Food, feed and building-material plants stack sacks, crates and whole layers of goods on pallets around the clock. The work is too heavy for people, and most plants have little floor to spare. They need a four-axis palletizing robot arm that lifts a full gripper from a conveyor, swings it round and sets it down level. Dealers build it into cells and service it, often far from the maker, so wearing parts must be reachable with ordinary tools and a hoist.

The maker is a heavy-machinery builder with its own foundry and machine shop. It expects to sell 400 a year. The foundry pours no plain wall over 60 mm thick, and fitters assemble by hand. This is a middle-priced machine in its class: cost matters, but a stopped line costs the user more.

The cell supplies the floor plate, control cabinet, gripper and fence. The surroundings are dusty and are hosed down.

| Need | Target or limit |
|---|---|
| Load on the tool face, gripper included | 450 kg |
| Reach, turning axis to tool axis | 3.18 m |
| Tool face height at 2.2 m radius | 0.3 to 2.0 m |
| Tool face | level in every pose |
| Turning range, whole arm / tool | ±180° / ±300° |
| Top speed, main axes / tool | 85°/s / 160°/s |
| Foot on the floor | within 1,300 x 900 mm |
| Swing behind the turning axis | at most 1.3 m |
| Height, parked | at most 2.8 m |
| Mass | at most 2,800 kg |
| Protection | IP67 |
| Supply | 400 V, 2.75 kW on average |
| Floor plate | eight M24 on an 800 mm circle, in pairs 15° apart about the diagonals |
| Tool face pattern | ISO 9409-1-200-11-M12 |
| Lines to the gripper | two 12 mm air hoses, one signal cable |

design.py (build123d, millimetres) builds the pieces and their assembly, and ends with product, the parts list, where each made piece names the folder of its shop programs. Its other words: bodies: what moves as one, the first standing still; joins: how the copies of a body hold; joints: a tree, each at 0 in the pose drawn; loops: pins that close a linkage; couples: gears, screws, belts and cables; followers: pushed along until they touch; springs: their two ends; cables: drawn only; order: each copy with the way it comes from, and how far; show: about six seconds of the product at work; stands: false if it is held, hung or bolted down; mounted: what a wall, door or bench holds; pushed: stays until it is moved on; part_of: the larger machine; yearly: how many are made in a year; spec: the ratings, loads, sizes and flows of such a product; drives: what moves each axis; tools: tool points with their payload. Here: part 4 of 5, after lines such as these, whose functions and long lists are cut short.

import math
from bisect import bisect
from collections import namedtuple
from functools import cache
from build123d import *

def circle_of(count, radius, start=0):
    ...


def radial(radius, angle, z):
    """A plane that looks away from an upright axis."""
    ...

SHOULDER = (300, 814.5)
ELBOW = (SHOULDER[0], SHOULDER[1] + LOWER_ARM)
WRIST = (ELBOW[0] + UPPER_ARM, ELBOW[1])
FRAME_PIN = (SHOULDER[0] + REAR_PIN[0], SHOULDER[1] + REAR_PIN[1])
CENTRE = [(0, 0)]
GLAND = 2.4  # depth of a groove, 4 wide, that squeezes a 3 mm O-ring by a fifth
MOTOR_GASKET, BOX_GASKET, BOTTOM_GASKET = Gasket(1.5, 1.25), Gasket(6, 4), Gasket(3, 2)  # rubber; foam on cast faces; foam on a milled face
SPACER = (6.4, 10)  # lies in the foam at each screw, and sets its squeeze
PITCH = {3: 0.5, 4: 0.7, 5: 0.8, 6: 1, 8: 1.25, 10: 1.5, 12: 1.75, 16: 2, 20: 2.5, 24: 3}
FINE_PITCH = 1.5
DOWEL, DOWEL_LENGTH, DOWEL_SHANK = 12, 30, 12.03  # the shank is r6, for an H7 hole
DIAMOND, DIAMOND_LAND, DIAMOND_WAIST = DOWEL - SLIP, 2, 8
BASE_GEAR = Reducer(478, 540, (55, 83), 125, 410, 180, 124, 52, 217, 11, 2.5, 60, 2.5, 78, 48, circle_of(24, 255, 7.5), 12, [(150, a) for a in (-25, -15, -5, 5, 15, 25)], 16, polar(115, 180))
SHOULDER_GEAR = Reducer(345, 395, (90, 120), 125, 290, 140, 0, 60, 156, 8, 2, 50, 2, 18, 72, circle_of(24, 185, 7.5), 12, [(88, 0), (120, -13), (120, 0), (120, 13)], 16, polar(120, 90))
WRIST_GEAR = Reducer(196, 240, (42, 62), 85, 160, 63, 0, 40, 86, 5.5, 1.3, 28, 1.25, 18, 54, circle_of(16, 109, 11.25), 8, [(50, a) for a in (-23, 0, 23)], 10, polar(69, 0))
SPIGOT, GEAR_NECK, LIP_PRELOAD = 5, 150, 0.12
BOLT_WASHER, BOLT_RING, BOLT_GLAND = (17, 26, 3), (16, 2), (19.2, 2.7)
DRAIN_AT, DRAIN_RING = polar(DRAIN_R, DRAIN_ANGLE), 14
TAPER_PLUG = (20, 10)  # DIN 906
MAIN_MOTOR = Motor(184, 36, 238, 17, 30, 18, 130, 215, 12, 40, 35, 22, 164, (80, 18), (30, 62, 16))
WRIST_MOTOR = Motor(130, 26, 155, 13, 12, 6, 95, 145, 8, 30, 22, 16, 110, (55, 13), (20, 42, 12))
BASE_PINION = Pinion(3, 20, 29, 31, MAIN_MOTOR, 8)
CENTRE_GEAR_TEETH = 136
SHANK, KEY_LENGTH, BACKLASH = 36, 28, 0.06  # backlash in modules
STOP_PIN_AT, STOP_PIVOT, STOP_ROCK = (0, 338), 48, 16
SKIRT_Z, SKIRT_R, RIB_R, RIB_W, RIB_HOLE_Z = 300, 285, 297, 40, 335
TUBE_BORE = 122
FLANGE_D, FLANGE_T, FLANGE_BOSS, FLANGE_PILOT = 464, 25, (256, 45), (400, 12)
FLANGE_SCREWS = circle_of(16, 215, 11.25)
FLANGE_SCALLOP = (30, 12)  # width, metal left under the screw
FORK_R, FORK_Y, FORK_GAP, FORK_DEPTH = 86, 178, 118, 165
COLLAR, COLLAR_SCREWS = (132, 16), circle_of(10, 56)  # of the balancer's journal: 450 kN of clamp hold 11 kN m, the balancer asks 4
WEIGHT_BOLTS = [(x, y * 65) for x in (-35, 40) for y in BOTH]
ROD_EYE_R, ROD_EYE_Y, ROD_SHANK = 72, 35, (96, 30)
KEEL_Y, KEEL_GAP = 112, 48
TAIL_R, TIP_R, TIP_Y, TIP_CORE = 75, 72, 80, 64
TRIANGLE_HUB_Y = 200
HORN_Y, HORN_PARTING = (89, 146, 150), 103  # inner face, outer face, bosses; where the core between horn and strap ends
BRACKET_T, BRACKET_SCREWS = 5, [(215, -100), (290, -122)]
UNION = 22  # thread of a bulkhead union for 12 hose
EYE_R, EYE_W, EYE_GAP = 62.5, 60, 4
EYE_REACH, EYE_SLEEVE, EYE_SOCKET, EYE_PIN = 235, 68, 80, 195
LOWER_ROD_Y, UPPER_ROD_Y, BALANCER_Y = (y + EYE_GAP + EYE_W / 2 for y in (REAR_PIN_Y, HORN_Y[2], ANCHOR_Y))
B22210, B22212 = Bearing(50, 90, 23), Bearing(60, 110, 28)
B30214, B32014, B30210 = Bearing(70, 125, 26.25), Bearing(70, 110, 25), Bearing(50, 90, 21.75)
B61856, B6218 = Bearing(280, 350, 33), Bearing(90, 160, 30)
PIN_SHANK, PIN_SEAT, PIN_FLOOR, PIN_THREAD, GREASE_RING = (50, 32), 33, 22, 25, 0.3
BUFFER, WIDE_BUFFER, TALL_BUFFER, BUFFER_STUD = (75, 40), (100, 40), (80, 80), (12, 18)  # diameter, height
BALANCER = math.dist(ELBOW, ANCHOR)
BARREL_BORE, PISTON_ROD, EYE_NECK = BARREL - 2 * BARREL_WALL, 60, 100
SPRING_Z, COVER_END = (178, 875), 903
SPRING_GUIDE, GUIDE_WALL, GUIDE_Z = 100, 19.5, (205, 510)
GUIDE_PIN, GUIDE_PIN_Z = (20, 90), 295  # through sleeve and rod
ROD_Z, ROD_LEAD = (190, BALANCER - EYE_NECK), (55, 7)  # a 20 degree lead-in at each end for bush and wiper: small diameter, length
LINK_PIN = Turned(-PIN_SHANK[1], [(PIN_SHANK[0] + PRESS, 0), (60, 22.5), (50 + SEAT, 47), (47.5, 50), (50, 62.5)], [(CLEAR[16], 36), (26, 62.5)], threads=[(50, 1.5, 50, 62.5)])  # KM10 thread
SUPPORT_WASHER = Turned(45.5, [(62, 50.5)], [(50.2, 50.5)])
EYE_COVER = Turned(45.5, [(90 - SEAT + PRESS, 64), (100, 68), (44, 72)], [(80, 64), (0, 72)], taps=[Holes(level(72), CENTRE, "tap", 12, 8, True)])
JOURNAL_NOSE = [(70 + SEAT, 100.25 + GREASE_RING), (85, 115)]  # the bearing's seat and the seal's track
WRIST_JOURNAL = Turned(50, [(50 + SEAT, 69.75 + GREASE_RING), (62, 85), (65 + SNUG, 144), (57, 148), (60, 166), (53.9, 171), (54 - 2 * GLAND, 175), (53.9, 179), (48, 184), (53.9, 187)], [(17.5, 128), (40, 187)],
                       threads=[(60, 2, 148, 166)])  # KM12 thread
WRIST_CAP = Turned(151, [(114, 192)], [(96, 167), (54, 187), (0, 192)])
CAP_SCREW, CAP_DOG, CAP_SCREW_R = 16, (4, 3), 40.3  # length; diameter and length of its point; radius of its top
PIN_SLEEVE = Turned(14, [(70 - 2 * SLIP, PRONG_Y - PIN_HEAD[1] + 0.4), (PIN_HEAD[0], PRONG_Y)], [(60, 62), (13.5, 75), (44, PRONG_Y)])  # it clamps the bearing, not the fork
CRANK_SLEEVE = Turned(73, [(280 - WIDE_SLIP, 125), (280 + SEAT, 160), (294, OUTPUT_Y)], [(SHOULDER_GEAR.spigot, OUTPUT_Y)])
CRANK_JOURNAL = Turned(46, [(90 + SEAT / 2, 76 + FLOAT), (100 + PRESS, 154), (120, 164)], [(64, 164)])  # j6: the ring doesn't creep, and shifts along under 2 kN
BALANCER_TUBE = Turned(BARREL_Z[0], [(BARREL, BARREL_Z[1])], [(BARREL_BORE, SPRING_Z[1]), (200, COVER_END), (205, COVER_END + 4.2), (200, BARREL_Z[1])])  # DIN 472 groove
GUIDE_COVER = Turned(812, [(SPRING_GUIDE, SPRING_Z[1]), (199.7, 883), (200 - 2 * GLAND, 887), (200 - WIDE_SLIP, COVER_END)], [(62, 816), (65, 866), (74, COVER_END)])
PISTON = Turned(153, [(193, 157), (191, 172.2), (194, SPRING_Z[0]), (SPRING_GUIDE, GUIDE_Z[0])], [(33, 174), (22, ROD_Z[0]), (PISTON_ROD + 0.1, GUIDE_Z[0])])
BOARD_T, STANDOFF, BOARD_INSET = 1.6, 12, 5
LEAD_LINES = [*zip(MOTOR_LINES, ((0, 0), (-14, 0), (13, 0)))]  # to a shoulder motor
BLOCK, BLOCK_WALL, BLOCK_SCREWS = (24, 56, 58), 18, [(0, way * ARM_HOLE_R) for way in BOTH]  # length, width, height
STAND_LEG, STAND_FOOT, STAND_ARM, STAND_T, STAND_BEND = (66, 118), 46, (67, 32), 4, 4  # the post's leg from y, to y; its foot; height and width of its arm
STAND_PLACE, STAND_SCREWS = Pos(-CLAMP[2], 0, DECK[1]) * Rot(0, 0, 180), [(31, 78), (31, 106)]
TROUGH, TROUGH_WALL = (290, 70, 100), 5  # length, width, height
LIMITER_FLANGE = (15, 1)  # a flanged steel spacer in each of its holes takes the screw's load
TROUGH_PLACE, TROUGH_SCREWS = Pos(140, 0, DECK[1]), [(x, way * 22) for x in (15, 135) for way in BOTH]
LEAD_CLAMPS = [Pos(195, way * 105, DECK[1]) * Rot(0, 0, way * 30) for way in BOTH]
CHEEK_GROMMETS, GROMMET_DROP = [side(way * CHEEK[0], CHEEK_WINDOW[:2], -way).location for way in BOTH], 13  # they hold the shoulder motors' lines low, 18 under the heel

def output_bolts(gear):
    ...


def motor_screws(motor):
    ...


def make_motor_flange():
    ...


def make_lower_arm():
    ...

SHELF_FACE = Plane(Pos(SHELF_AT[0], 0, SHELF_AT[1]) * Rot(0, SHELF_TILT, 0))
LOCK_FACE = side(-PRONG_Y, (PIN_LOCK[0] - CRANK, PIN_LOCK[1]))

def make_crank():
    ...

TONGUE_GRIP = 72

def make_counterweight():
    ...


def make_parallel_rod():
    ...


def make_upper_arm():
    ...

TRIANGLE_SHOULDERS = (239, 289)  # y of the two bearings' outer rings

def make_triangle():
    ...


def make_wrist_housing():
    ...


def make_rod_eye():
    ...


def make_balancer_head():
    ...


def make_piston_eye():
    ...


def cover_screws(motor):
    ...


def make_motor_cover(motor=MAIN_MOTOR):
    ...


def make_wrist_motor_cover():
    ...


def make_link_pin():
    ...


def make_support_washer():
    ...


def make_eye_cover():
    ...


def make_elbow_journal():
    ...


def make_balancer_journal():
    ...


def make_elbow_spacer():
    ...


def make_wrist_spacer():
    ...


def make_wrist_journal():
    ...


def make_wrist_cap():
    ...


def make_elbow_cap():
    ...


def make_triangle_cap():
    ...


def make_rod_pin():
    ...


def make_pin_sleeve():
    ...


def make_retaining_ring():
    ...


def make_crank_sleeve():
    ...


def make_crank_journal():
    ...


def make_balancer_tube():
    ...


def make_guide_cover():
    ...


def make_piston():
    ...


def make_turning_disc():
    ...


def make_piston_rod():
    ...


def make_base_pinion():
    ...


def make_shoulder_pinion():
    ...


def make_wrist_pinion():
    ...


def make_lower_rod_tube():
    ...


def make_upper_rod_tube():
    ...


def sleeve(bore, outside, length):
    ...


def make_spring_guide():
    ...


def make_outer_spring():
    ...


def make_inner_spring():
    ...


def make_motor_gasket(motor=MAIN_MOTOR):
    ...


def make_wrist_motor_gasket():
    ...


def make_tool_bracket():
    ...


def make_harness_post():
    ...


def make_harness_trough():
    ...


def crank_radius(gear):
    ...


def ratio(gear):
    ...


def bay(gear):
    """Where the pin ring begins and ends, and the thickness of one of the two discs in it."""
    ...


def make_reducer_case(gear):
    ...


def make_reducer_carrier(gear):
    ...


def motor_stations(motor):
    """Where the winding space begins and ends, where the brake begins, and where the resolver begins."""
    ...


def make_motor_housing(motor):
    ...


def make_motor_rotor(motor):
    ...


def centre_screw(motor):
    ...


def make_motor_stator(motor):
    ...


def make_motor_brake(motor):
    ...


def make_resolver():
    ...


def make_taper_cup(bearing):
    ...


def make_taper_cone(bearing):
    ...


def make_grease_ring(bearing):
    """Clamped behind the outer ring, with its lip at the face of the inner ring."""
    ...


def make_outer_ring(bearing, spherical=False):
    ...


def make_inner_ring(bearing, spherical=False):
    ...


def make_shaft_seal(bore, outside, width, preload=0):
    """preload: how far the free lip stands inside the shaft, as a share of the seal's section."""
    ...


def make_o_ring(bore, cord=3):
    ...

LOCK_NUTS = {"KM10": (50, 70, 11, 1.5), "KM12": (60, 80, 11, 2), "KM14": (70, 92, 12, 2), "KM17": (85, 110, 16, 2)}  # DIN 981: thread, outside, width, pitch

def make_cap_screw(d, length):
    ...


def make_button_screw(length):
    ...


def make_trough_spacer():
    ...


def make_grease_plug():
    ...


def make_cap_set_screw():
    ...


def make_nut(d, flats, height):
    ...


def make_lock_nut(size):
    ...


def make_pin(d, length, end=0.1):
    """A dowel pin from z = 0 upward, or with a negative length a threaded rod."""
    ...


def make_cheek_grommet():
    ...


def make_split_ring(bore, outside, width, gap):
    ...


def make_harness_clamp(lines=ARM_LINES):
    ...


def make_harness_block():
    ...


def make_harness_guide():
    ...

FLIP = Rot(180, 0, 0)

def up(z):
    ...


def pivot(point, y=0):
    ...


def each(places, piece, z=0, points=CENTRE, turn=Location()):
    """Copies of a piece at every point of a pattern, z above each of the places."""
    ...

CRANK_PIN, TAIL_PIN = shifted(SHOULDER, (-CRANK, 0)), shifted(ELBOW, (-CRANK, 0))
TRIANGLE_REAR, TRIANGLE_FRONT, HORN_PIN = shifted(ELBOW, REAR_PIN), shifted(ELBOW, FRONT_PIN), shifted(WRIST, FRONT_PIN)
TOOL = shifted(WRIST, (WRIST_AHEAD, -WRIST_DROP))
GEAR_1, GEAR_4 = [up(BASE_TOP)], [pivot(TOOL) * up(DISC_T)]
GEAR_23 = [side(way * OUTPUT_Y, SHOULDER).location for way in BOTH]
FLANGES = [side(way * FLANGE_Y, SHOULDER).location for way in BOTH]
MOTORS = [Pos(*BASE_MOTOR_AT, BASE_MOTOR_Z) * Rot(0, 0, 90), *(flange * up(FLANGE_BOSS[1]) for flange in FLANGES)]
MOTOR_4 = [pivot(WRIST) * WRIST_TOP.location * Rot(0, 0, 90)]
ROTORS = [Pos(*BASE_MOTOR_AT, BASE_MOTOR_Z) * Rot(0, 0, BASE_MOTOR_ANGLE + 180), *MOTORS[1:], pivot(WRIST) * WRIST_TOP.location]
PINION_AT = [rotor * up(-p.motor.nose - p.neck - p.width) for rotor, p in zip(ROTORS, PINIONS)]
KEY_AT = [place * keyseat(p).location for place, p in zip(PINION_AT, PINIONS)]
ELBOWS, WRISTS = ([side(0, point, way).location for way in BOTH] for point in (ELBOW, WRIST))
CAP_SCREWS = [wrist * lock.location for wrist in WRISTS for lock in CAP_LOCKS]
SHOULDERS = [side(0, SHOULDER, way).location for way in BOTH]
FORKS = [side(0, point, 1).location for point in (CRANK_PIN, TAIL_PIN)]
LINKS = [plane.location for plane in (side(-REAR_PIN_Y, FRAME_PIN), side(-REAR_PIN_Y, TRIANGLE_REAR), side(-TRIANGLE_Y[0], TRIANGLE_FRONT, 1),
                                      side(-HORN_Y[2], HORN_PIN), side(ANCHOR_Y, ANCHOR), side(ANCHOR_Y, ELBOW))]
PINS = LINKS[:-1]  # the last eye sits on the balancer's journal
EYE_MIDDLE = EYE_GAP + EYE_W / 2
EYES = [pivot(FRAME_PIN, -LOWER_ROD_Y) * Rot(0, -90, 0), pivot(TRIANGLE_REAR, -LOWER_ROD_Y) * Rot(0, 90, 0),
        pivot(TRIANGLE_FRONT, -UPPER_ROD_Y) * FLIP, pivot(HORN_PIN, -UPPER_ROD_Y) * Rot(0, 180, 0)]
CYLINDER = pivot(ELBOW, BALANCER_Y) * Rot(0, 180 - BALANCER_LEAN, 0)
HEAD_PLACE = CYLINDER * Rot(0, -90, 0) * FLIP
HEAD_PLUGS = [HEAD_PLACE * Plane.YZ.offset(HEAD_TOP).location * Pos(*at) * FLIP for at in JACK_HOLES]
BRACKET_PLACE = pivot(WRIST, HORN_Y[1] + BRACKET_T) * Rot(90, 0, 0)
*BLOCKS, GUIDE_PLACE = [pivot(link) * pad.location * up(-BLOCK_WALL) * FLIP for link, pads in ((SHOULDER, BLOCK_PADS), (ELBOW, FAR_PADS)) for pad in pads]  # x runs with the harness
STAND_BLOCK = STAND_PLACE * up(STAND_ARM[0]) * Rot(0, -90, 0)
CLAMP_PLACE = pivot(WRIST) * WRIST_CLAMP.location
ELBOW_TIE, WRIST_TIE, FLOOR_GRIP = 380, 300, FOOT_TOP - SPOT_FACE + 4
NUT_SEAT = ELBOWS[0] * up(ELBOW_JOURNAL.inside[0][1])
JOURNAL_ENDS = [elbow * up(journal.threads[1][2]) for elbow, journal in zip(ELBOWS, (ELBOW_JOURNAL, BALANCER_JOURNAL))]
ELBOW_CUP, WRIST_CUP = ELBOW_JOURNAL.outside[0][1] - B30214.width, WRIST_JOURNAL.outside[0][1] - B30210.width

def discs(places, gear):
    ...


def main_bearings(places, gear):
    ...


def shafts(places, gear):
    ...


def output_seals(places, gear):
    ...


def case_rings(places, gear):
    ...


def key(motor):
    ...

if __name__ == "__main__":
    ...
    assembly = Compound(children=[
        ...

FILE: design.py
        *each(FLANGES, make_motor_flange()),  # Motor flange
        *each(FLANGES, make_o_ring(FLANGE_PILOT[0] - 2 * GLAND), -6),  # Flange O-ring
        *each(FLANGES, make_cap_screw(12, 35), FLANGE_SCALLOP[1], FLANGE_SCREWS),  # Flange screw

        *each(MOTORS, make_motor_housing(MAIN_MOTOR)),  # Main motor housing
        *each(MOTORS, make_motor_stator(MAIN_MOTOR)),  # Main motor stator
        *each(ROTORS[:3], make_motor_rotor(MAIN_MOTOR)),  # Main motor rotor
        *each(MOTORS, sleeve(MAIN_MOTOR.shaft, *MAIN_MOTOR.front_bearing), 5),  # Main motor front bearing
        *each(MOTORS, sleeve(*MAIN_MOTOR.rear_bearing), motor_stations(MAIN_MOTOR)[1]),  # Main motor rear bearing
        *each(MOTORS, make_shaft_seal(MAIN_MOTOR.shaft, MAIN_MOTOR.shaft + 20, 7, LIP_PRELOAD), 3, turn=FLIP),  # Main motor seal
        *each(MOTORS, make_o_ring(MAIN_MOTOR.pilot + 7), 0.9),  # Main motor O-ring
        *each(MOTORS, make_motor_brake(MAIN_MOTOR), motor_stations(MAIN_MOTOR)[2]),  # Main motor brake
        *each(MOTORS, make_resolver(), motor_stations(MAIN_MOTOR)[3]),  # Main motor resolver
        *each(MOTORS, make_cap_screw(12, 35), MAIN_MOTOR.flange, motor_screws(MAIN_MOTOR)),  # Motor screw
        *each(MOTORS, make_motor_gasket(), MAIN_MOTOR.length),  # Motor gasket
        *each(MOTORS, make_motor_cover(), MAIN_MOTOR.length + MOTOR_GASKET.fitted),  # Motor cover
        *each(MOTORS, make_cap_screw(5, 30), MAIN_MOTOR.length + MOTOR_GASKET.fitted + MAIN_MOTOR.grip, cover_screws(MAIN_MOTOR)),  # Cover screw
        PINION_AT[0] * make_base_pinion(),  # Base pinion-1
        *each(PINION_AT[1:3], make_shoulder_pinion()),  # Shoulder pinion
        *each(KEY_AT[:3], key(MAIN_MOTOR)),  # Pinion key
        PINION_AT[0] * FLIP * make_cap_screw(8, 110),  # Base pinion screw-1
        *each(PINION_AT[1:3], make_cap_screw(8, 100), turn=FLIP),  # Shoulder pinion screw

        pivot(SHOULDER) * make_lower_arm(),  # Lower arm-1
        pivot(SHOULDER) * make_crank(),  # Crank-1
        SHOULDERS[0] * make_crank_journal(),  # Crank journal-1
        SHOULDERS[0] * up(CRANK_JOURNAL.start + B6218.width / 2) * make_outer_ring(B6218),  # Crank bearing outer ring-1
        SHOULDERS[0] * up(CRANK_JOURNAL.start + B6218.width / 2) * make_inner_ring(B6218),  # Crank bearing inner ring-1
        SHOULDERS[1] * make_crank_sleeve(),  # Crank sleeve-1
        SHOULDERS[1] * up(CRANK_SLEEVE.outside[1][1] - B61856.width / 2) * make_outer_ring(B61856),  # Sleeve bearing outer ring-1
        SHOULDERS[1] * up(CRANK_SLEEVE.outside[1][1] - B61856.width / 2) * make_inner_ring(B61856),  # Sleeve bearing inner ring-1
        pivot(SHOULDER) * make_counterweight(),  # Counterweight-1
        *each([pivot(SHOULDER) * SHELF_FACE.location], make_cap_screw(16, 100), TONGUE_GRIP, WEIGHT_BOLTS),  # Counterweight bolt

        pivot(CRANK_PIN) * make_parallel_rod(),  # Parallel rod-1
        *each(FORKS, make_outer_ring(B22212, True)),  # Rod bearing outer ring
        *each(FORKS, make_inner_ring(B22212, True)),  # Rod bearing inner ring
        *each(FORKS, make_retaining_ring(), turn=FLIP),  # Retaining ring
        *each([fork * turn for fork in FORKS for turn in (FLIP, Location())], make_shaft_seal(70, 100, 10), ROD_EYE_Y, turn=FLIP),  # Rod seal
        *each(FORKS, make_rod_pin()),  # Rod pin
        *each(FORKS, make_pin_sleeve()),  # Pin sleeve
        *each(FORKS, make_cap_screw(12, 35), PIN_SLEEVE.inside[1][1]),  # Rod lock screw
        pivot(SHOULDER) * LOCK_FACE.location * sleeve(8.4, 24, 2),  # Keeper washer-1
        pivot(SHOULDER) * LOCK_FACE.location * up(2) * make_cap_screw(8, 16),  # Keeper screw-1

        pivot(ELBOW) * make_upper_arm(),  # Upper arm-1
        *each(ELBOWS, make_grease_ring(B30214), ELBOW_CUP - GREASE_RING),  # Elbow grease ring
        *each(ELBOWS, make_taper_cup(B30214), ELBOW_CUP),  # Elbow bearing outer ring
        *each(ELBOWS, make_taper_cone(B30214), ELBOW_CUP),  # Elbow bearing inner ring
        *each(ELBOWS, make_shaft_seal(JOURNAL_NOSE[1][0], B30214.outside, 10), KEEL_Y, turn=FLIP),  # Elbow seal
        ELBOWS[0] * make_elbow_journal(),  # Elbow journal-1
        ELBOWS[1] * make_balancer_journal(),  # Balancer journal-1
        *each(ELBOWS[1:], make_cap_screw(10, 35), FORK_Y + COLLAR[1], COLLAR_SCREWS),  # Collar screw
        ELBOWS[0] * make_elbow_spacer(),  # Elbow spacer-1
        ELBOWS[0] * up(FORK_Y) * make_lock_nut("KM17"),  # Elbow ring nut-1
        NUT_SEAT * up(27) * make_pin(20, -ELBOW_TIE, 0.03),  # Elbow through rod-1
        NUT_SEAT * sleeve(21, 37, 3),  # Elbow washer-1
        NUT_SEAT * up(3) * make_nut(20, 30, 18),  # Elbow nut-1
        ELBOWS[1] * make_elbow_cap(),  # Elbow cap-1
        *each(JOURNAL_ENDS, make_lock_nut("KM14")),  # Journal nut

        pivot(ELBOW) * make_triangle(),  # Triangle-1
        *each([ELBOWS[0] * up(TRIANGLE_SHOULDERS[0]) * FLIP, ELBOWS[0] * up(TRIANGLE_SHOULDERS[1])], make_taper_cup(B32014)),  # Triangle bearing outer ring
        *each([ELBOWS[0] * up(TRIANGLE_SHOULDERS[0]) * FLIP, ELBOWS[0] * up(TRIANGLE_SHOULDERS[1])], make_taper_cone(B32014)),  # Triangle bearing inner ring
        ELBOWS[0] * up(TRIANGLE_HUB_Y) * make_shaft_seal(80, B32014.outside, 10),  # Triangle seal-1
        ELBOWS[0] * make_triangle_cap(),  # Triangle cap-1
        EYES[0] * make_lower_rod_tube(),  # Lower rod tube-1
        EYES[2] * make_upper_rod_tube(),  # Upper rod tube-1
        *each(EYES, make_rod_eye()),  # Rod eye
        *each([eye * Pos(EYE_PIN, 0, 0) * Rot(90, 0, 0) for eye in EYES], sleeve(7.5, DOWEL, 65), -32.5),  # Spring pin
        *each(PINS, make_link_pin()),  # Link pin
        *each(PINS, make_cap_screw(16, 90), LINK_PIN.inside[0][1]),  # Link pin screw
        *each(LINKS, make_outer_ring(B22210, True), EYE_MIDDLE),  # Eye bearing outer ring
        *each(LINKS, make_inner_ring(B22210, True), EYE_MIDDLE),  # Eye bearing inner ring
        *each(LINKS, make_shaft_seal(60, 80, 8), EYE_GAP),  # Eye seal
        *each(LINKS, make_support_washer()),  # Support washer
        *each(LINKS, make_lock_nut("KM10"), SUPPORT_WASHER.outside[0][1]),  # Eye lock nut
        *each(LINKS, make_eye_cover()),  # Eye cover
        *each(LINKS, make_grease_plug(), EYE_COVER.outside[-1][1]),  # Grease plug

        HEAD_PLACE * make_balancer_head(),  # Balancer head-1
        *each(HEAD_PLUGS, make_grease_plug()),  # Balancer plug
        CYLINDER * make_balancer_tube(),  # Balancer tube-1
        CYLINDER * make_guide_cover(),  # Guide cover-1
        CYLINDER * up(GUIDE_COVER.inside[0][1]) * sleeve(PISTON_ROD + 0.08, 65, 50),  # Guide bush-1
        CYLINDER * up(GUIDE_COVER.inside[1][1]) * make_shaft_seal(PISTON_ROD, GUIDE_COVER.inside[2][0], 7, LIP_PRELOAD),  # Rod wiper-1
        CYLINDER * up(GUIDE_COVER.outside[2][1] - 2) * make_o_ring(GUIDE_COVER.outside[2][0]),  # Guide cover O-ring-1
        CYLINDER * up(GUIDE_Z[0]) * make_spring_guide(),  # Spring guide-1
        CYLINDER * radial(-GUIDE_PIN[1] / 2, 0, GUIDE_PIN_Z).location * sleeve(12.5, *GUIDE_PIN),  # Guide pin-1
        CYLINDER * up(GUIDE_COVER.outside[-1][1]) * make_split_ring(182, 205, 4, 40),  # Balancer circlip-1
        CYLINDER * make_piston(),  # Piston-1
        CYLINDER * up(PISTON.outside[0][1] + 0.1) * make_split_ring(191, BARREL_BORE - 0.3, 15, 4),  # Piston guide ring-1
        CYLINDER * up(PISTON.inside[0][1]) * FLIP * make_cap_screw(20, 50),  # Piston screw-1
        CYLINDER * make_piston_rod(),  # Piston rod-1
        CYLINDER * up(ROD_Z[1] + 33) * make_pin(24, -70, 0.025),  # Piston stud-1
        CYLINDER * up(BALANCER) * Rot(0, 90, 0) * FLIP * make_piston_eye(),  # Piston eye-1
        CYLINDER * up(SPRING_Z[0]) * make_outer_spring(),  # Outer spring-1
        CYLINDER * up(SPRING_Z[0]) * make_inner_spring(),  # Inner spring-1

        pivot(WRIST) * make_wrist_housing(),  # Wrist housing-1
        *each(WRISTS, make_grease_ring(B30210), WRIST_CUP - GREASE_RING),  # Wrist grease ring
        *each(WRISTS, make_taper_cup(B30210), WRIST_CUP),  # Wrist bearing outer ring
        *each(WRISTS, make_taper_cone(B30210), WRIST_CUP),  # Wrist bearing inner ring
        *each(WRISTS, make_shaft_seal(WRIST_JOURNAL.outside[1][0], B30210.outside, 8), TIP_Y, turn=FLIP),  # Wrist seal
        *each(WRISTS, make_wrist_journal()),  # Wrist journal
        WRISTS[0] * make_wrist_spacer(),  # Wrist spacer-1
        *each(WRISTS, make_lock_nut("KM12"), HORN_Y[2]),  # Wrist ring nut
        WRISTS[0] * up(WRIST_TIE / 2) * make_pin(16, -WRIST_TIE, 0.04),  # Wrist through rod-1
        *each(WRISTS, sleeve(17, 30, 3), WRIST_JOURNAL.inside[0][1]),  # Wrist washer
        *each(WRISTS, make_nut(16, 24, 14.8), WRIST_JOURNAL.inside[0][1] + 3),  # Wrist nut
        *each(WRISTS, make_o_ring(WRIST_JOURNAL.outside[-4][0]), WRIST_JOURNAL.outside[-4][1] - 2),  # Wrist cap O-ring
        *each(WRISTS, make_wrist_cap()),  # Wrist cap
        *each(CAP_SCREWS, make_cap_set_screw()),  # Cap set screw
        *each(GEAR_4, make_reducer_case(WRIST_GEAR)),  # Wrist reducer case
        *each(GEAR_4, make_reducer_carrier(WRIST_GEAR)),  # Wrist reducer carrier
        *shafts(GEAR_4, WRIST_GEAR),  # Wrist eccentric shaft
        *discs(GEAR_4, WRIST_GEAR),  # Wrist cycloid disc
        *main_bearings(GEAR_4, WRIST_GEAR),  # Wrist main bearing
        *output_seals(GEAR_4, WRIST_GEAR),  # Wrist output seal
        *case_rings(GEAR_4, WRIST_GEAR),  # Wrist case O-ring
        *each(GEAR_4, make_cap_screw(8, 35), WRIST_GEAR.flange_z[0], WRIST_GEAR.case_screws, FLIP),  # Wrist case screw
        pivot(TOOL) * make_turning_disc(),  # Turning disc-1
        *each([pivot(TOOL)], make_cap_screw(10, 25), 17, output_bolts(WRIST_GEAR), FLIP),  # Disc screw
        *each(MOTOR_4, make_motor_housing(WRIST_MOTOR)),  # Wrist motor housing
        *each(MOTOR_4, make_motor_stator(WRIST_MOTOR)),  # Wrist motor stator
        *each(ROTORS[3:], make_motor_rotor(WRIST_MOTOR)),  # Wrist motor rotor
        *each(MOTOR_4, sleeve(WRIST_MOTOR.shaft, *WRIST_MOTOR.front_bearing), 5),  # Wrist motor front bearing
        *each(MOTOR_4, sleeve(*WRIST_MOTOR.rear_bearing), motor_stations(WRIST_MOTOR)[1]),  # Wrist motor rear bearing
        *each(MOTOR_4, make_shaft_seal(WRIST_MOTOR.shaft, WRIST_MOTOR.shaft + 20, 7, LIP_PRELOAD), 3, turn=FLIP),  # Wrist motor seal
        *each(MOTOR_4, make_o_ring(WRIST_MOTOR.pilot + 7), 0.9),  # Wrist motor O-ring
        *each(MOTOR_4, make_motor_brake(WRIST_MOTOR), motor_stations(WRIST_MOTOR)[2]),  # Wrist motor brake
        *each(MOTOR_4, make_resolver(), motor_stations(WRIST_MOTOR)[3]),  # Wrist motor resolver
        *each(MOTOR_4, make_cap_screw(8, 25), WRIST_MOTOR.flange, motor_screws(WRIST_MOTOR)),  # Wrist motor screw
        *each(MOTOR_4, make_wrist_motor_gasket(), WRIST_MOTOR.length),  # Wrist motor gasket
        *each(MOTOR_4, make_wrist_motor_cover(), WRIST_MOTOR.length + MOTOR_GASKET.fitted),  # Wrist motor cover
        *each(MOTOR_4, make_cap_screw(5, 16), WRIST_MOTOR.length + MOTOR_GASKET.fitted + WRIST_MOTOR.grip, cover_screws(WRIST_MOTOR)),  # Wrist cover screw
        PINION_AT[3] * make_wrist_pinion(),  # Wrist pinion-1
        KEY_AT[3] * key(WRIST_MOTOR),  # Wrist pinion key-1
        PINION_AT[3] * FLIP * make_cap_screw(6, 80),  # Wrist pinion screw-1
        BRACKET_PLACE * make_tool_bracket(),  # Tool bracket-1
        *each([BRACKET_PLACE], make_cap_screw(8, 16), 0, BRACKET_SCREWS, FLIP),  # Bracket screw
        CLAMP_PLACE * make_harness_clamp(),  # Harness clamp-1
        *each([*BLOCKS, STAND_BLOCK], make_harness_block()),  # Harness block
        GUIDE_PLACE * make_harness_guide(),  # Harness guide-1
        *each([*BLOCKS, GUIDE_PLACE], make_cap_screw(8, 30), -BLOCK_WALL, BLOCK_SCREWS, FLIP),  # Block screw
        STAND_PLACE * make_harness_post(),  # Harness post-1
        *each([STAND_PLACE], make_cap_screw(8, 16), STAND_T, STAND_SCREWS),  # Post screw
        *each([STAND_BLOCK], make_cap_screw(8, 16), -STAND_T, BLOCK_SCREWS, FLIP),  # Post screw
        TROUGH_PLACE * make_harness_trough(),  # Harness trough-1
        *each([TROUGH_PLACE], make_trough_spacer(), 0, TROUGH_SCREWS),  # Trough spacer
        *each([TROUGH_PLACE], make_button_screw(16), TROUGH_WALL + LIMITER_FLANGE[1], TROUGH_SCREWS),  # Trough screw
        *each(LEAD_CLAMPS, make_harness_clamp(LEAD_LINES)),  # Lead clamp
        *each(CHEEK_GROMMETS, make_cheek_grommet()),  # Cheek grommet
    ])


# ==== The product
WHITE, BLACK, BRIGHT, ZINC, RUBBER = "#e9e8dd paint", "blackened steel", "ground steel", "zinc steel", "black rubber"
IRON, ALLOY, C45, S355, ALU = "ductile iron", "alloy steel 42CrMo4", "steel C45", "structural steel S355", "aluminium 6061-T6"
MADE = [
    (IRON, WHITE, ["Base", "Frame", "Motor flange", "Lower arm", "Crank", "Parallel rod", "Upper arm", "Triangle", "Wrist housing"]),
    ("cast iron", WHITE, ["Counterweight"]),
    ("cast steel", WHITE, ["Rod eye", "Balancer head", "Piston eye"]),
    ("aluminium A356", WHITE, ["Motor cover", "Wrist motor cover"]),
    (ALLOY, BLACK, ["Link pin", "Elbow journal", "Balancer journal", "Wrist journal", "Crank journal", "Turning disc"]),
    (ALLOY, ZINC, ["Rod pin", "Pin sleeve"]),
    (C45, BLACK, ["Support washer", "Retaining ring", "Crank sleeve", "Locating sleeve", "Guide cover", "Piston"]),
    (S355, WHITE, ["Stop pin", "Lower rod tube", "Upper rod tube", "Balancer tube"]),
    (S355, ZINC, ["Tool bracket"]),
    (C45, BLACK, ["Cable tube"]),
    ("hardened shaft steel", "chrome", ["Piston rod"]),
    ("spring steel", BLACK, ["Outer spring", "Inner spring"]),
    ("case-hardening steel 16MnCr5", BRIGHT, ["Base pinion", "Shoulder pinion", "Wrist pinion"]),
    (ALU, WHITE, ["Eye cover", "Wrist cap", "Elbow cap", "Triangle cap"]),
    ("steel DC01", "#a4c3ce paint", ["Base lid"]),
    ("galvanised steel DX51D", ZINC, ["Connector plate", "Bottom plate"]),
    ("foam", RUBBER, ["Lid gasket", "Plate gasket", "Bottom gasket"]),  # closed-cell nitrile
    ("rubber NBR", RUBBER, ["Motor gasket", "Wrist motor gasket"]),
    ("FR4", "green plastic", ["Measurement board", "Brake release board"]),
    (C45, BLACK, ["Elbow spacer", "Wrist spacer"]),
    ("acetal (POM)", "white plastic", ["Spring guide"]),
    ("steel DC01", WHITE, ["Zero pointer"]),
    ("mild steel S235", WHITE, ["Harness post"]),
    ("HDPE", "white plastic", ["Harness trough"])]
# Screws that carry a link or a drive are grade 12.9, and their nuts class 12. All screws, studs and nuts but the earth screw are set in medium thread locker
STANDARD = [
    (ZINC, {"ISO7089 M24": ["Floor washer"], "ISO7089 M20": ["Elbow washer"], "ISO7089 M16": ["Wrist washer"], "ISO4032 M20": ["Elbow nut"], "ISO4032 M16": ["Wrist nut"],
            "ISO4032 M4": ["Socket nut"], "ISO4762 M5x8": ["Earth screw"], "ISO4762 M4x10": ["Battery screw"], "ISO4762 M3x6": ["Board screw"],
            "ISO7380 M6x16": ["Lid screw", "Plate screw", "Trough screw"], "ISO7380 M6x12": ["Bottom screw", "Tie screw", "Pointer screw"], "ISO4762 M8x16": ["Bracket screw", "Post screw"]}),
    (BLACK, {"ISO4762 M16x60": ["Base carrier bolt"], "ISO4762 M12x50": ["Shoulder case screw"], "ISO4762 M16x150": ["Lower arm bolt"], "ISO4762 M16x250": ["Crank bolt"],
             "ISO4762 M8x110": ["Base pinion screw"], "ISO4762 M8x100": ["Shoulder pinion screw"], "ISO4762 M6x80": ["Wrist pinion screw"], "ISO4762 M12x35": ["Rod lock screw"],
             "ISO4762 M20x50": ["Piston screw"], "ISO4762 M10x25": ["Disc screw"], "ROD M24x70": ["Piston stud"],
             "ISO4762 M16x90": ["Link pin screw"], "ISO4762 M10x35": ["Collar screw"], "ISO4762 M8x16": ["Keeper screw"],
             f"ROD M20x{ELBOW_TIE}": ["Elbow through rod"], f"ROD M16x{WRIST_TIE}": ["Wrist through rod"]}),
    (WHITE, {"ISO4762 M12x50": ["Base case screw"], "ISO4762 M12x35": ["Flange screw", "Motor screw"], "ISO4762 M5x30": ["Cover screw"], "ISO4762 M16x100": ["Counterweight bolt"],
             "ISO4762 M8x35": ["Wrist case screw"], "ISO4762 M8x25": ["Wrist motor screw"], "ISO4762 M5x16": ["Wrist cover screw"], "ISO4762 M8x30": ["Block screw"]}),
    (RUBBER, {f"ORING {bore - 2 * GLAND:g}x3": [f"{place} O-ring"] for place, bore in (("Flange", FLANGE_PILOT[0]), ("Cable tube", TUBE_BORE), ("Wrist cap", WRIST_CAP.inside[1][0]), ("Guide cover", BALANCER_TUBE.inside[1][0]))}),
    (RUBBER, {f"ORING {DRAIN_RING}x3": ["Drain O-ring"], f"ORING {BOLT_RING[0]}x{BOLT_RING[1]}": ["Bolt O-ring"]})]


def thread(male, d, z0, z1, points=CENTRE, pitch=None):
    return [{"male": male, "d": d, "pitch": pitch or PITCH[d], "from": [x, y, z0], "to": [x, y, z1]} for x, y in points]

def bought(name, material, finish, grams, threads=None):
    return {"bought": name, "material": material, "finish": finish, "grams": grams, **({"threads": threads} if threads else {})}


def reducer_pieces(size, gear, name, kilograms):
    tapped = None if gear is SHOULDER_GEAR else thread(False, gear.bolt_m, 0, 2 * gear.bolt_m, output_bolts(gear))
    if gear is WRIST_GEAR:
        tapped += thread(False, TAPER_PLUG[0], -SPIGOT, bay(gear)[0], pitch=FINE_PITCH)
    parts = [("reducer case", IRON, WHITE, None), ("reducer carrier", IRON, BRIGHT, tapped), ("eccentric shaft", "hardened steel", BRIGHT, None), ("cycloid disc", "hardened steel", BRIGHT, None),
             ("main bearing", "bearing steel 100Cr6", BRIGHT, None), ("output seal", "rubber FKM", RUBBER, None), ("case O-ring", "rubber NBR", RUBBER, None)]
    return {f"{size} {part}": bought(name, material, finish, 1000 * kg, threads) for (part, material, finish, threads), kg in zip(parts, kilograms)}


def motor_pieces(size, motor, name, kilograms):
    floor = SHANK + 2 - motor.nose
    parts = [("housing", "aluminium", WHITE, thread(False, 5, motor.length, motor.length - 13, cover_screws(motor))), ("stator", "electrical steel and copper", "copper", None),
             ("rotor", "steel", BRIGHT, thread(False, centre_screw(motor), floor, floor + 18)), ("front bearing", "bearing steel 100Cr6", BRIGHT, None), ("rear bearing", "bearing steel 100Cr6", BRIGHT, None),
             ("seal", "rubber FKM", RUBBER, None), ("O-ring", "rubber NBR", RUBBER, None), ("brake", "steel", BLACK, None), ("resolver", "steel", ZINC, None)]
    return {f"{size} motor {part}": bought(name, material, finish, 1000 * kg, threads) for (part, material, finish, threads), kg in zip(parts, kilograms)}


def bearing_pieces(place, name, outer, inner):
    return {f"{place} bearing {ring} ring": bought(name, "bearing steel 100Cr6", BRIGHT, grams) for ring, grams in (("outer", outer), ("inner", inner))}


def lock_nut_piece(size, grams):
    d, _, width, pitch = LOCK_NUTS[size]
    return bought(f"slotted lock nut DIN 981 {size}, M{d}x{pitch}", C45, BLACK, grams, thread(False, d, 0, width, pitch=pitch))


BASE_REDUCER = "hollow cycloidal reducer with centre gear, 33:1, 7000 N m, tilting moment 35 kN m"
PIECES = {
    **{name: {"folder": name.lower().replace(" ", "_"), "material": material, "finish": finish} for material, finish, names in MADE for name in names},
    **{name: {"bought": size, "finish": finish} for finish, sizes in STANDARD for size, names in sizes.items() for name in names},
    **reducer_pieces("Base", BASE_GEAR, BASE_REDUCER, (28, 68, 2.7, 19, 2.6, 0.3, 0.013)),
    "Centre gear": bought(BASE_REDUCER, "hardened steel", BRIGHT, 24000),
    **reducer_pieces("Shoulder", SHOULDER_GEAR, "cycloidal reducer, 241:1, 7000 N m, 17500 N m peak", (16, 35, 3.3, 10, 1.7, 0.2, 0.009)),
    **reducer_pieces("Wrist", WRIST_GEAR, "cycloidal reducer, 121:1, 1600 N m, 4000 N m peak", (4.8, 7.6, 0.55, 1.9, 0.4, 0.05, 0.005)),
    **motor_pieces("Main", MAIN_MOTOR, "AC servo motor 400 V 7 kW, 33 N m at 2000 rpm, for short times 100 N m and 3600 rpm, with resolver, thermistor and 24 V 70 N m brake", (7.5, 10.5, 5.8, 0.37, 0.2, 0.02, 0.004, 5.5, 0.25)),
    **motor_pieces("Wrist", WRIST_MOTOR, "AC servo motor 400 V 2.5 kW, 8 N m, 24 N m peak, 3600 rpm at most, with resolver, thermistor and 24 V 15 N m brake", (3.1, 2.7, 1.6, 0.12, 0.07, 0.015, 0.003, 1.4, 0.25)),
    **bearing_pieces("Crank", "deep groove ball bearing 6218-2RS, 90 x 160 x 30", 1000, 1150),
    **bearing_pieces("Sleeve", "deep groove ball bearing 61856, sealed, 280 x 350 x 33", 3000, 3300),
    **bearing_pieces("Rod", "spherical roller bearing 22212, 60 x 110 x 28", 480, 670),
    **bearing_pieces("Eye", "spherical roller bearing 22210, 50 x 90 x 23", 260, 370),
    **bearing_pieces("Elbow", "taper roller bearing 30214, 70 x 125 x 26.25", 420, 840),
    **bearing_pieces("Triangle", "taper roller bearing 32014, 70 x 110 x 25", 270, 570),
    **bearing_pieces("Wrist", "taper roller bearing 30210, 50 x 90 x 21.75", 180, 360),
    **{f"{place} seal": bought(f"rotary shaft seal {size}, type A, nbr", "rubber NBR", RUBBER, grams) for place, size, grams in (
        ("Cable tube", "120 x 140 x 12", 100), ("Rod", "70 x 100 x 10", 75), ("Elbow", "85 x 125 x 10", 120), ("Triangle", "80 x 110 x 10", 85), ("Eye", "60 x 80 x 8", 38), ("Wrist", "62 x 90 x 8", 55))},
    "Eye lock nut": lock_nut_piece("KM10", 140), "Wrist ring nut": lock_nut_piece("KM12", 160), "Journal nut": lock_nut_piece("KM14", 230), "Elbow ring nut": lock_nut_piece("KM17", 440),
    "Pinion key": bought(f"parallel key DIN 6885 A 6 x 6 x {KEY_LENGTH}", C45, BRIGHT, 8), "Wrist pinion key": bought(f"parallel key DIN 6885 A 5 x 5 x {KEY_LENGTH}", C45, BRIGHT, 5),
    "Dowel": bought(f"diamond locating pin {DOWEL} r6 x {DOWEL_LENGTH}, head {DIAMOND:g} over lands {DIAMOND_LAND} wide", "hardened steel", BRIGHT, 20),
    "Stop pivot": bought("hardened pull dowel ISO 8735 20 x 90, tapped M10", "hardened steel", BRIGHT, 205),
    "Pivot screw": bought("flat socket set screw M24x1.5, 12 long", "steel", WHITE, 36, thread(True, 24, 0, -12, pitch=FINE_PITCH)),
    "Bolt washer": bought("hardened washer 17 x 26 x 3, 40 HRC, for grade 12.9", "hardened steel", BLACK, 7),
    "Keeper washer": bought("large washer ISO 7093 8.4 x 24 x 2", "steel", BLACK, 6),
    "Taper plug": bought("magnetic taper plug DIN 906 M20x1.5, coated with sealant", "steel", ZINC, 21, thread(True, TAPER_PLUG[0], 0, -TAPER_PLUG[1], pitch=FINE_PITCH)),
    "Drain coupling": bought("self-closing oil drain coupling M20x1.5 with sealing ring and dust cap", "steel", "#17357a plastic", 140, thread(True, 20, 0, -14, pitch=FINE_PITCH)),
    "Rod wiper": bought("metal-cased double-lip rod wiper 60 x 74 x 7, nbr", "rubber NBR", RUBBER, 25),
    "Elbow grease ring": bought("sheet-steel grease ring for a 30214, clamped at its rim", "zinc steel", ZINC, 20),
    "Wrist grease ring": bought("sheet-steel grease ring for a 30210, clamped at its rim", "zinc steel", ZINC, 10),
    **{f"{place} spacer": bought(f"plain spacer {SPACER[0]} x {SPACER[1]} x {gasket.fitted}", "stainless steel 304", "stainless steel", 0.37 * gasket.fitted)
       for place, gasket in (("Lid", BOX_GASKET), ("Plate", BOX_GASKET), ("Bottom", BOTTOM_GASKET))},
    "Trough spacer": bought(f"flanged compression limiter {SPACER[0]} x {SPACER[1]} x {TROUGH_WALL}", "stainless steel 304", "stainless steel", 3),
    **{f"{place} screw": bought(f"sealing cap screw M{d} x {length}, with a rubber ring sunk under its head", "stainless steel 304", "stainless steel", grams, thread(True, d, 0, -length))
       for place, d, length, grams in (("Standoff", 3, 8, 0.8), ("Socket", 4, 12, 2))},
    "Spring pin": bought("slotted spring pin ISO 8752 12 x 65", "spring steel", BLACK, 33),
    "Guide pin": bought("slotted spring pin ISO 8752 20 x 90", "spring steel", BLACK, 132),
    "Floor bolt": {**bought("anchor screw M24, grade 8.8", "steel", BLACK, 640, thread(True, 24, 0, -FLOOR_GRIP)), "hosted": True},  # drawn down to the cell's floor plate
    "Grease plug": bought("socket plug M12, nylon", "PA6", "black plastic", 1, thread(True, 12, 0, -8)),
    "Balancer plug": bought("socket plug M12, 8 long, coated with sealant", "steel", WHITE, 6, thread(True, 12, 0, -8)),
    "Cap set screw": bought("socket set screw with dog point, DIN 915, M6, 16 long", "stainless steel 304", "stainless steel", 2.6, thread(True, 6, 0, CAP_DOG[1] - CAP_SCREW)),
    "Oil plug": bought("screw plug DIN908 M20x1.5 with captive sealing ring", "steel", BLACK, 42, thread(True, 20, 0, -14, pitch=FINE_PITCH)),
    **{name: bought(f"solid polyurethane stop buffer {d} x {height}, 92 Shore A, on a steel plate with M12 stud", "TPU", "dark grey plastic", grams, thread(True, BUFFER_STUD[0], 0, -BUFFER_STUD[1]))
       for name, (d, height), grams in (("Damper", BUFFER, 320), ("Wide damper", WIDE_BUFFER, 560), ("Tall damper", TALL_BUFFER, 600))},
    "Guide bush": bought("wrapped PTFE-lined bush 60 x 65 x 50", "phosphor bronze", "bronze", 190),
    "Balancer circlip": bought("bore circlip DIN 472 200 x 4, groove 205 x 4.15", "spring steel", BLACK, 200),
    "Piston guide ring": bought("split guide ring 191 x 196 x 15, phenolic fabric", "phenolic laminate", "brown plastic", 27),
    "Power socket": bought("heavy-duty socket size 24B, keyed, IP67, 12 x 40 A 690 V, 24 x 10 A and earth", "aluminium", "grey paint", 420),
    "Signal socket": bought("circular panel socket M20, keyed, 12 pins, IP67", "brass", "nickel", 45, thread(True, 20, 0, -14, pitch=1.5)),
    "Air union": bought("push-in bulkhead union M22x1.5 for 12 mm hose, sealed at its collar", "brass", "nickel", 65, thread(True, UNION, 0, -16, pitch=FINE_PITCH)),
    "Brake button": bought("panel push button 16 mm with guard collar, momentary, IP67, 24 V 3 A", "stainless steel 304", "stainless steel", 36, thread(True, 16, 0, -14, pitch=1)),
    "Signal socket nut": bought("hex lock nut M20x1.5, 24 across flats, 3 high", "brass", "nickel", 5, thread(False, 20, 0, 3, pitch=1.5)),
    "Button nut": bought("hex lock nut M16x1, 19 across flats, 2.5 high", "brass", "nickel", 2.5, thread(False, 16, 0, 2.5, pitch=1)),
    "Union nut": bought("hex lock nut M22x1.5, 27 across flats, 4 high", "brass", "nickel", 8, thread(False, UNION, 0, 4, pitch=FINE_PITCH)),
    "Standoff": bought("hexagon standoff M3 x 12, tapped through", "brass", "nickel", 2, thread(False, 3, 0, STANDOFF)),
    "Battery": bought("lithium primary battery pack 3.6 V 7 Ah with fuse and keyed plug", "ABS", "black plastic", 90),
    "Grommet": bought("split sealing grommet for a 108 bore, gripping 15 cables, IP67", "rubber NBR", RUBBER, 380),
    "Tunnel grommet": bought("split grommet for a 150 x 54 opening, gripping 15 cables", "rubber NBR", RUBBER, 320),
    "Earth lug": bought("serrated ring terminal M5 for 4 mm2", "copper", "nickel", 1.5),
    "Harness tie": bought("nylon harness strap 7.6 wide, on a foot for an M6 screw", "PA6", "black plastic", 7),
    "Harness block": bought("cable clamp block with a slit rubber insert that grips six lines, two M8 inserts", "PA6", "black plastic", 85, thread(False, 8, 0, 14, BLOCK_SCREWS)),
    "Harness guide": bought("split cable guide with a smooth, flared 52 eye, two M8 inserts", "PA6", "black plastic", 70, thread(False, 8, 0, 13, BLOCK_SCREWS)),
    "Cheek grommet": bought("split oval grommet for an 84 x 54 opening, gripping three cables", "rubber NBR", RUBBER, 100),
    **{name: bought(f"two-part clamp 46 with a slit rubber insert that grips {count} lines, band 20 wide, with M12 stud", "steel", ZINC, 135, thread(True, 12, 0, -12))
       for name, count in (("Harness clamp", "six"), ("Lead clamp", "three"))}}


def copies(piece, first=1, last=None):
    return [f"{piece}-{k}" for k in range(first, (last or first) + 1)]


def batch(piece, k, count):
    """The k-th set of so many copies."""
    return copies(piece, count * (k - 1) + 1, count * k)


def named(k, *pieces):
    return [f"{piece}-{k}" for piece in pieces]


def rings(place, k=1):
    return named(k, f"{place} bearing outer ring", f"{place} bearing inner ring")


def toward(place, way=1):
    return [round(way * c, 6) for c in Plane(place).z_dir]


# One line a drive. sense: which way the carrier turns in its case, about the reducer's z, as the axis turns forward
Drive = namedtuple("Drive", "axis size k gear place motor m sense case_body carrier_body pinion key screw")
DRIVES = [
    Drive("axis 1", "Base", 1, BASE_GEAR, GEAR_1[0], "Main", 1, -1, "frame", "base", "Base pinion-1", "Pinion key-1", "Base pinion screw-1"),
    Drive("axis 2", "Shoulder", 1, SHOULDER_GEAR, GEAR_23[0], "Main", 2, -1, "frame", "lower arm", "Shoulder pinion-1", "Pinion key-2", "Shoulder pinion screw-1"),
    Drive("axis 3", "Shoulder", 2, SHOULDER_GEAR, GEAR_23[1], "Main", 3, 1, "frame", "crank", "Shoulder pinion-2", "Pinion key-3", "Shoulder pinion screw-2"),
    Drive("axis 4", "Wrist", 1, WRIST_GEAR, GEAR_4[0], "Wrist", 1, 1, "wrist", "disc", "Wrist pinion-1", "Wrist pinion key-1", "Wrist pinion screw-1")]
# One line an eye: what carries its pin, that piece's body, the eye on it, the eye's body
LINK_ENDS = [("Frame-1", "frame", "Rod eye-1", "lower rod"), ("Triangle-1", "triangle", "Rod eye-2", "lower rod"), ("Triangle-1", "triangle", "Rod eye-3", "upper rod"),
             ("Wrist housing-1", "wrist", "Rod eye-4", "upper rod"), ("Frame-1", "frame", "Piston eye-1", "piston"), ("Balancer journal-1", "lower arm", "Balancer head-1", "balancer")]
# One line a pivot on taper bearings: the fork, its body, its two journals
FORKED = {"Elbow": ("Lower arm-1", "lower arm", named(1, "Elbow journal", "Balancer journal")), "Wrist": ("Wrist housing-1", "wrist", copies("Wrist journal", 1, 2))}
ROD_ENDS = [("Crank-1", "crank"), ("Upper arm-1", "upper arm")]


def case_parts(d):
    return named(d.k, f"{d.size} reducer case", f"{d.size} output seal", f"{d.size} case O-ring") + batch(f"{d.size} main bearing", d.k, 2)


def stator_parts(d):
    return named(d.m, *(f"{d.motor} motor {part}" for part in ("housing", "stator", "front bearing", "rear bearing", "seal", "O-ring", "brake", "resolver")))


def hinge(name, on, moves, point, span=None, y=0, axis=(0, 1, 0), **more):
    return {"name": name, "type": "hinge", "on": on, "moves": moves, "at": [point[0], y, point[1]], "axis": list(axis), **({"range": list(span)} if span else {}), **more}


def spindle(name, on, place):
    return {"name": name, "type": "hinge", "on": on, "moves": name, "at": list(place.position), "axis": toward(place)}


def inside(follows, follower, drive, driver, gearing):
    """Two parts of one reducer that move each other."""
    return {"follows": follows, "drive": drive, "ratio": gearing, "between": [follower, driver], "unit": True}


BODIES = {
    "base": ["Base-1"],
    "frame": ["Frame-1", "Cable tube-1", "Cable tube O-ring-1", "Grommet-1", *copies("Oil plug", 1, 6), "Taper plug-2", "Drain coupling-1", *copies("Base case screw", 1, 24), *copies("Shoulder case screw", 1, 48),
              *copies("Damper", 1, 4), *copies("Wide damper", 1, 2), "Tall damper-1", "Harness post-1", "Harness block-4", *copies("Post screw", 1, 4),
              "Harness trough-1", *copies("Trough spacer", 1, 4), *copies("Trough screw", 1, 4), *copies("Lead clamp", 1, 2), *copies("Cheek grommet", 1, 2),
              *copies("Motor flange", 1, 2), *copies("Flange O-ring", 1, 2), *copies("Flange screw", 1, 32), *copies("Motor screw", 1, 12),
              *copies("Motor gasket", 1, 3), *copies("Motor cover", 1, 3), *copies("Cover screw", 1, 12)],
    "lower arm": [*named(1, "Lower arm", "Crank journal", "Crank bearing inner ring", "Sleeve bearing outer ring", "Elbow cap"), "Dowel-2",
                  *named(1, "Elbow ring nut", "Elbow washer", "Elbow nut"), *copies("Collar screw", 1, 10), *copies("Journal nut", 1, 2), *copies("Damper", 5, 6),
                  *copies("Lower arm bolt", 1, 12), *batch("Bolt O-ring", 1, 12), *batch("Bolt washer", 1, 12), *copies("Harness block", 1, 2), *copies("Block screw", 1, 4)],
    "crank": [*named(1, "Crank", "Crank sleeve", "Counterweight", "Crank bearing outer ring", "Sleeve bearing inner ring"), *copies("Dowel", 3, 4),
              *copies("Crank bolt", 1, 12), *batch("Bolt O-ring", 2, 12), *batch("Bolt washer", 2, 12), *copies("Counterweight bolt", 1, 4), *copies("Damper", 7, 8), "Keeper washer-1", "Keeper screw-1"],
    "parallel rod": ["Parallel rod-1", *copies("Rod bearing outer ring", 1, 2), *copies("Retaining ring", 1, 2), *copies("Rod seal", 1, 4)],
    "upper arm": ["Upper arm-1", "Harness block-3", "Harness guide-1", *copies("Block screw", 5, 8)],
    "triangle": [*named(1, "Triangle", "Triangle seal", "Triangle cap"), *copies("Triangle bearing outer ring", 1, 2)],
    "lower rod": ["Lower rod tube-1", *copies("Spring pin", 1, 2)],
    "upper rod": ["Upper rod tube-1", *copies("Spring pin", 3, 4)],
    "balancer": [*named(1, "Balancer tube", "Guide cover", "Guide bush", "Rod wiper", "Guide cover O-ring", "Balancer circlip"), *copies("Balancer plug", 1, 2),
                 *named(1, "Outer spring", "Inner spring")],  # the springs shorten between piston and cover
    "piston": named(1, "Piston", "Piston guide ring", "Piston screw", "Piston rod", "Piston stud", "Spring guide", "Guide pin"),
    "wrist": [*named(1, "Wrist housing", "Wrist motor gasket", "Wrist motor cover", "Tool bracket"), "Harness clamp-1", "Oil plug-7", *named(3, "Signal socket", "Signal socket nut"),
              *copies("Wrist ring nut", 1, 2), *copies("Wrist washer", 1, 2), *copies("Wrist nut", 1, 2),
              *copies("Wrist cap", 1, 2), *copies("Wrist case screw", 1, 16), *copies("Wrist motor screw", 1, 4), *copies("Wrist cover screw", 1, 4),
              *copies("Air union", 3, 4), *copies("Union nut", 3, 4), *copies("Bracket screw", 1, 2), *copies("Wrist cap O-ring", 1, 2), *copies("Cap set screw", 1, 4)],
    "disc": ["Turning disc-1", "Dowel-5", "Taper plug-3", *copies("Disc screw", 1, 9)],
    "stop pin": ["Stop pin-1"]}
BODIES["lower arm"] += copies("Triangle bearing inner ring", 1, 2)

PRESSED = [
    ("Locating sleeve-1", "Base-1"), ("Locating sleeve-2", "Base-1"), ("Cable tube seal-1", "Base reducer carrier-1"), ("Cable tube-1", "Frame-1"), ("Grommet-1", "Cable tube-1"),
    ("Cheek grommet-1", "Frame-1"), ("Cheek grommet-2", "Frame-1"), ("Tunnel grommet-1", "Base-1"),
    *zip(copies("Dowel", 1, 5), ("Base-1", "Lower arm-1", "Crank sleeve-1", "Crank-1", "Turning disc-1")),
    ("Stop pivot-1", "Base-1"),  # m6 in H7: tapped in, and shut in at both ends
    ("Crank journal-1", "Lower arm-1"), *zip(rings("Crank"), ("Crank-1", "Crank journal-1")), ("Sleeve bearing inner ring-1", "Crank sleeve-1"),  # both bearings float, as each reducer locates its own link
    *(pair for k in (1, 2) for pair in zip(rings("Triangle", k), ("Triangle-1", "Elbow journal-1"))), ("Triangle seal-1", "Triangle-1"), ("Triangle cap-1", "Triangle-1"),
    *(named(k, *pair) for k in (1, 2) for pair in (("Wrist cap O-ring", "Wrist journal"), ("Wrist cap", "Wrist cap O-ring"))),  # pushed on by hand
    *zip(copies("Spring pin", 1, 4), copies("Rod eye", 1, 4)), ("Guide bush-1", "Guide cover-1"), ("Rod wiper-1", "Guide cover-1"), ("Guide pin-1", "Piston rod-1")]
WELDED = [*zip(copies("Rod eye", 1, 4), 2 * ["Lower rod tube-1"] + 2 * ["Upper rod tube-1"]), ("Balancer head-1", "Balancer tube-1")]  # MAG, all round

JOINTS = [
    hinge("axis 1", "base", "frame", (0, SKIRT_Z), (-180, 180), axis=(0, 0, 1)),
    # The controller keeps axis 3 within 70 degrees of axis 2 as the arms stretch and 65 as they fold, so that the parallelogram never folds flat; "after" gives one angle of the other at which each has its whole range
    hinge("axis 2", "frame", "lower arm", SHOULDER, (-42, 85), after={"axis 3": 20}),
    hinge("axis 3", "frame", "crank", SHOULDER, (-20, 115), after={"axis 2": 50}),
    hinge("elbow", "lower arm", "upper arm", ELBOW),
    hinge("crank pin", "crank", "parallel rod", CRANK_PIN),
    hinge("triangle pivot", "lower arm", "triangle", ELBOW, y=-sum(TRIANGLE_SHOULDERS) / 2),
    hinge("lower rod pin", "frame", "lower rod", FRAME_PIN, y=-LOWER_ROD_Y),
    hinge("wrist pivot", "upper arm", "wrist", WRIST),
    hinge("upper rod pin", "triangle", "upper rod", TRIANGLE_FRONT, y=-UPPER_ROD_Y),
    hinge("axis 4", "wrist", "disc", TOOL, (-300, 300), axis=(0, 0, 1)),
    hinge("balancer pin", "lower arm", "balancer", ELBOW, y=BALANCER_Y),
    {"name": "balancer stroke", "type": "slide", "on": "balancer", "moves": "piston", "at": list((CYLINDER * up(SPRING_Z[1])).position), "axis": toward(CYLINDER), "range": [-5, 265]},  # its ends are set by axis 2, not by stops
    hinge("stop pin", "base", "stop pin", (STOP_PIN_AT[0], STOP_PIVOT), (-STOP_ROCK, STOP_ROCK), STOP_PIN_AT[1])]
COUPLES = []

for k, (host, host_body, eye, eye_body) in enumerate(LINK_ENDS, 1):
    pin = f"Link pin-{k}" if k <= len(PINS) else host
    if pin != host:
        BODIES[host_body] += [pin, f"Link pin screw-{k}"]
        PRESSED.append((pin, host))
    BODIES[host_body] += named(k, "Eye bearing inner ring", "Support washer", "Eye lock nut")
    BODIES[eye_body] += [eye, *named(k, "Eye bearing outer ring", "Eye seal", "Eye cover", "Grease plug")]
    PRESSED += [*zip(rings("Eye", k), (eye, pin)), (f"Eye seal-{k}", eye), (f"Eye cover-{k}", eye)]
for place, (fork, body, journals) in FORKED.items():
    BODIES[body] += named(1, f"{place} through rod", f"{place} spacer")
    for k, journal in enumerate(journals, 1):
        BODIES[body] += [journal, f"{place} bearing inner ring-{k}"]
        BODIES["upper arm"] += named(k, f"{place} grease ring", f"{place} bearing outer ring", f"{place} seal")
        PRESSED += [(journal, fork), *zip(rings(place, k), ("Upper arm-1", journal)), (f"{place} seal-{k}", "Upper arm-1")]
for k, (fork, body) in enumerate(ROD_ENDS, 1):
    BODIES[body] += named(k, "Rod pin", "Pin sleeve", "Rod lock screw", "Rod bearing inner ring")
    PRESSED += [(f"Rod pin-{k}", fork), *zip(rings("Rod", k), ("Parallel rod-1", f"Rod pin-{k}")), (f"Retaining ring-{k}", "Parallel rod-1"),
                *zip(batch("Rod seal", k, 2), (f"Retaining ring-{k}", "Parallel rod-1"))]
for d, rotor_place in zip(DRIVES, ROTORS):
    carrier, rotor, first = f"{d.size} reducer carrier-{d.k}", f"{d.axis} rotor", f"{d.axis} eccentric 1"
    eccentrics, wheels, case_turns = batch(f"{d.size} eccentric shaft", d.k, 3), batch(f"{d.size} cycloid disc", d.k, 2), d.carrier_body == "base"
    BODIES[d.case_body] += case_parts(d) + stator_parts(d)
    BODIES[d.carrier_body].append(carrier)
    BODIES[rotor] = [f"{d.motor} motor rotor-{d.m}", d.pinion, d.key, d.screw]
    JOINTS.append(spindle(rotor, d.case_body, rotor_place))
    for j, (shaft, at) in enumerate(zip(eccentrics, circle_of(3, crank_radius(d.gear))), 1):
        BODIES[f"{d.axis} eccentric {j}"] = [shaft]
        JOINTS.append(spindle(f"{d.axis} eccentric {j}", d.carrier_body, d.place * Pos(*at, d.gear.length / 2)))
        COUPLES.append(inside(f"{d.axis} eccentric {j}", shaft, *((f"{d.axis} disc 1", wheels[0], -1) if case_turns else (d.axis, carrier, -d.sense * d.gear.pins))))
    for j, (wheel, way) in enumerate(zip(wheels, (1, -1)), 1):
        BODIES[f"{d.axis} disc {j}"] = [wheel]
        JOINTS.append(spindle(f"{d.axis} disc {j}", first, d.place * Pos(crank_radius(d.gear) + way * d.gear.throw, 0, d.gear.length / 2)))
        COUPLES.append(inside(f"{d.axis} disc {j}", wheel, *((d.axis, case_parts(d)[0], d.sense * d.gear.pins) if case_turns else (first, eccentrics[0], -1))))
    if d.gear is BASE_GEAR:
        BODIES["centre gear"] = ["Centre gear-1"]
        JOINTS.append(spindle("centre gear", d.case_body, d.place * up(d.gear.length + 25)))
        COUPLES += [inside("centre gear", "Centre gear-1", first, eccentrics[0], -ratio(d.gear) / d.gear.pins),
                    {"follows": rotor, "drive": "centre gear", "ratio": -CENTRE_GEAR_TEETH / BASE_PINION.teeth, "between": [d.pinion, "Centre gear-1"]}]
    else:
        COUPLES.append({"follows": rotor, "drive": first, "ratio": -ratio(d.gear) / d.gear.pins, "between": [d.pinion, eccentrics[0]], "planet": True})

# ---- Order of assembly
ABOVE, BELOW, NEAR, FAR, AHEAD, BEHIND = [0, 0, 1], [0, 0, -1], [0, -1, 0], [0, 1, 0], [1, 0, 0], [-1, 0, 0]


def put(way, travel, *items):
    """One step for each item: a copy, a group, or a list of copies that go in together."""
    return [{"put": [item] if isinstance(item, str) else item, "from": way, "travel": travel} for item in items]


def group(name, first, steps, way, travel):
    """Built aside, then brought in."""
    return [{"group": name, "steps": [{"put": [first] if isinstance(first, str) else first}, *steps]}, *put(way, travel, f"@{name}")]


def reducer_unit(d):
    return [*case_parts(d), f"{d.size} reducer carrier-{d.k}", *batch(f"{d.size} eccentric shaft", d.k, 3), *batch(f"{d.size} cycloid disc", d.k, 2), *["Centre gear-1"][:d.gear is BASE_GEAR]]


def fit_motor(n):
    d, place = DRIVES[n - 1], ROTORS[n - 1]
    screws, gasket, cover = (f"Motor {part}" if d.motor == "Main" else f"Wrist motor {part}" for part in ("screw", "gasket", "cover"))
    pinion = group(f"{d.axis} pinion", d.pinion, put(toward(KEY_AT[n - 1]), 40, d.key), toward(place, -1), 130)
    return [*group(f"{d.axis} motor", [*stator_parts(d), f"{d.motor} motor rotor-{d.m}"], pinion + put(toward(place, -1), 130, d.screw), toward(place), 400),
            *put(toward(place), 300, batch(screws, d.m, 4), f"{gasket}-{d.m}", f"{cover}-{d.m}", batch("Cover screw" if d.motor == "Main" else "Wrist cover screw", d.m, 4))]
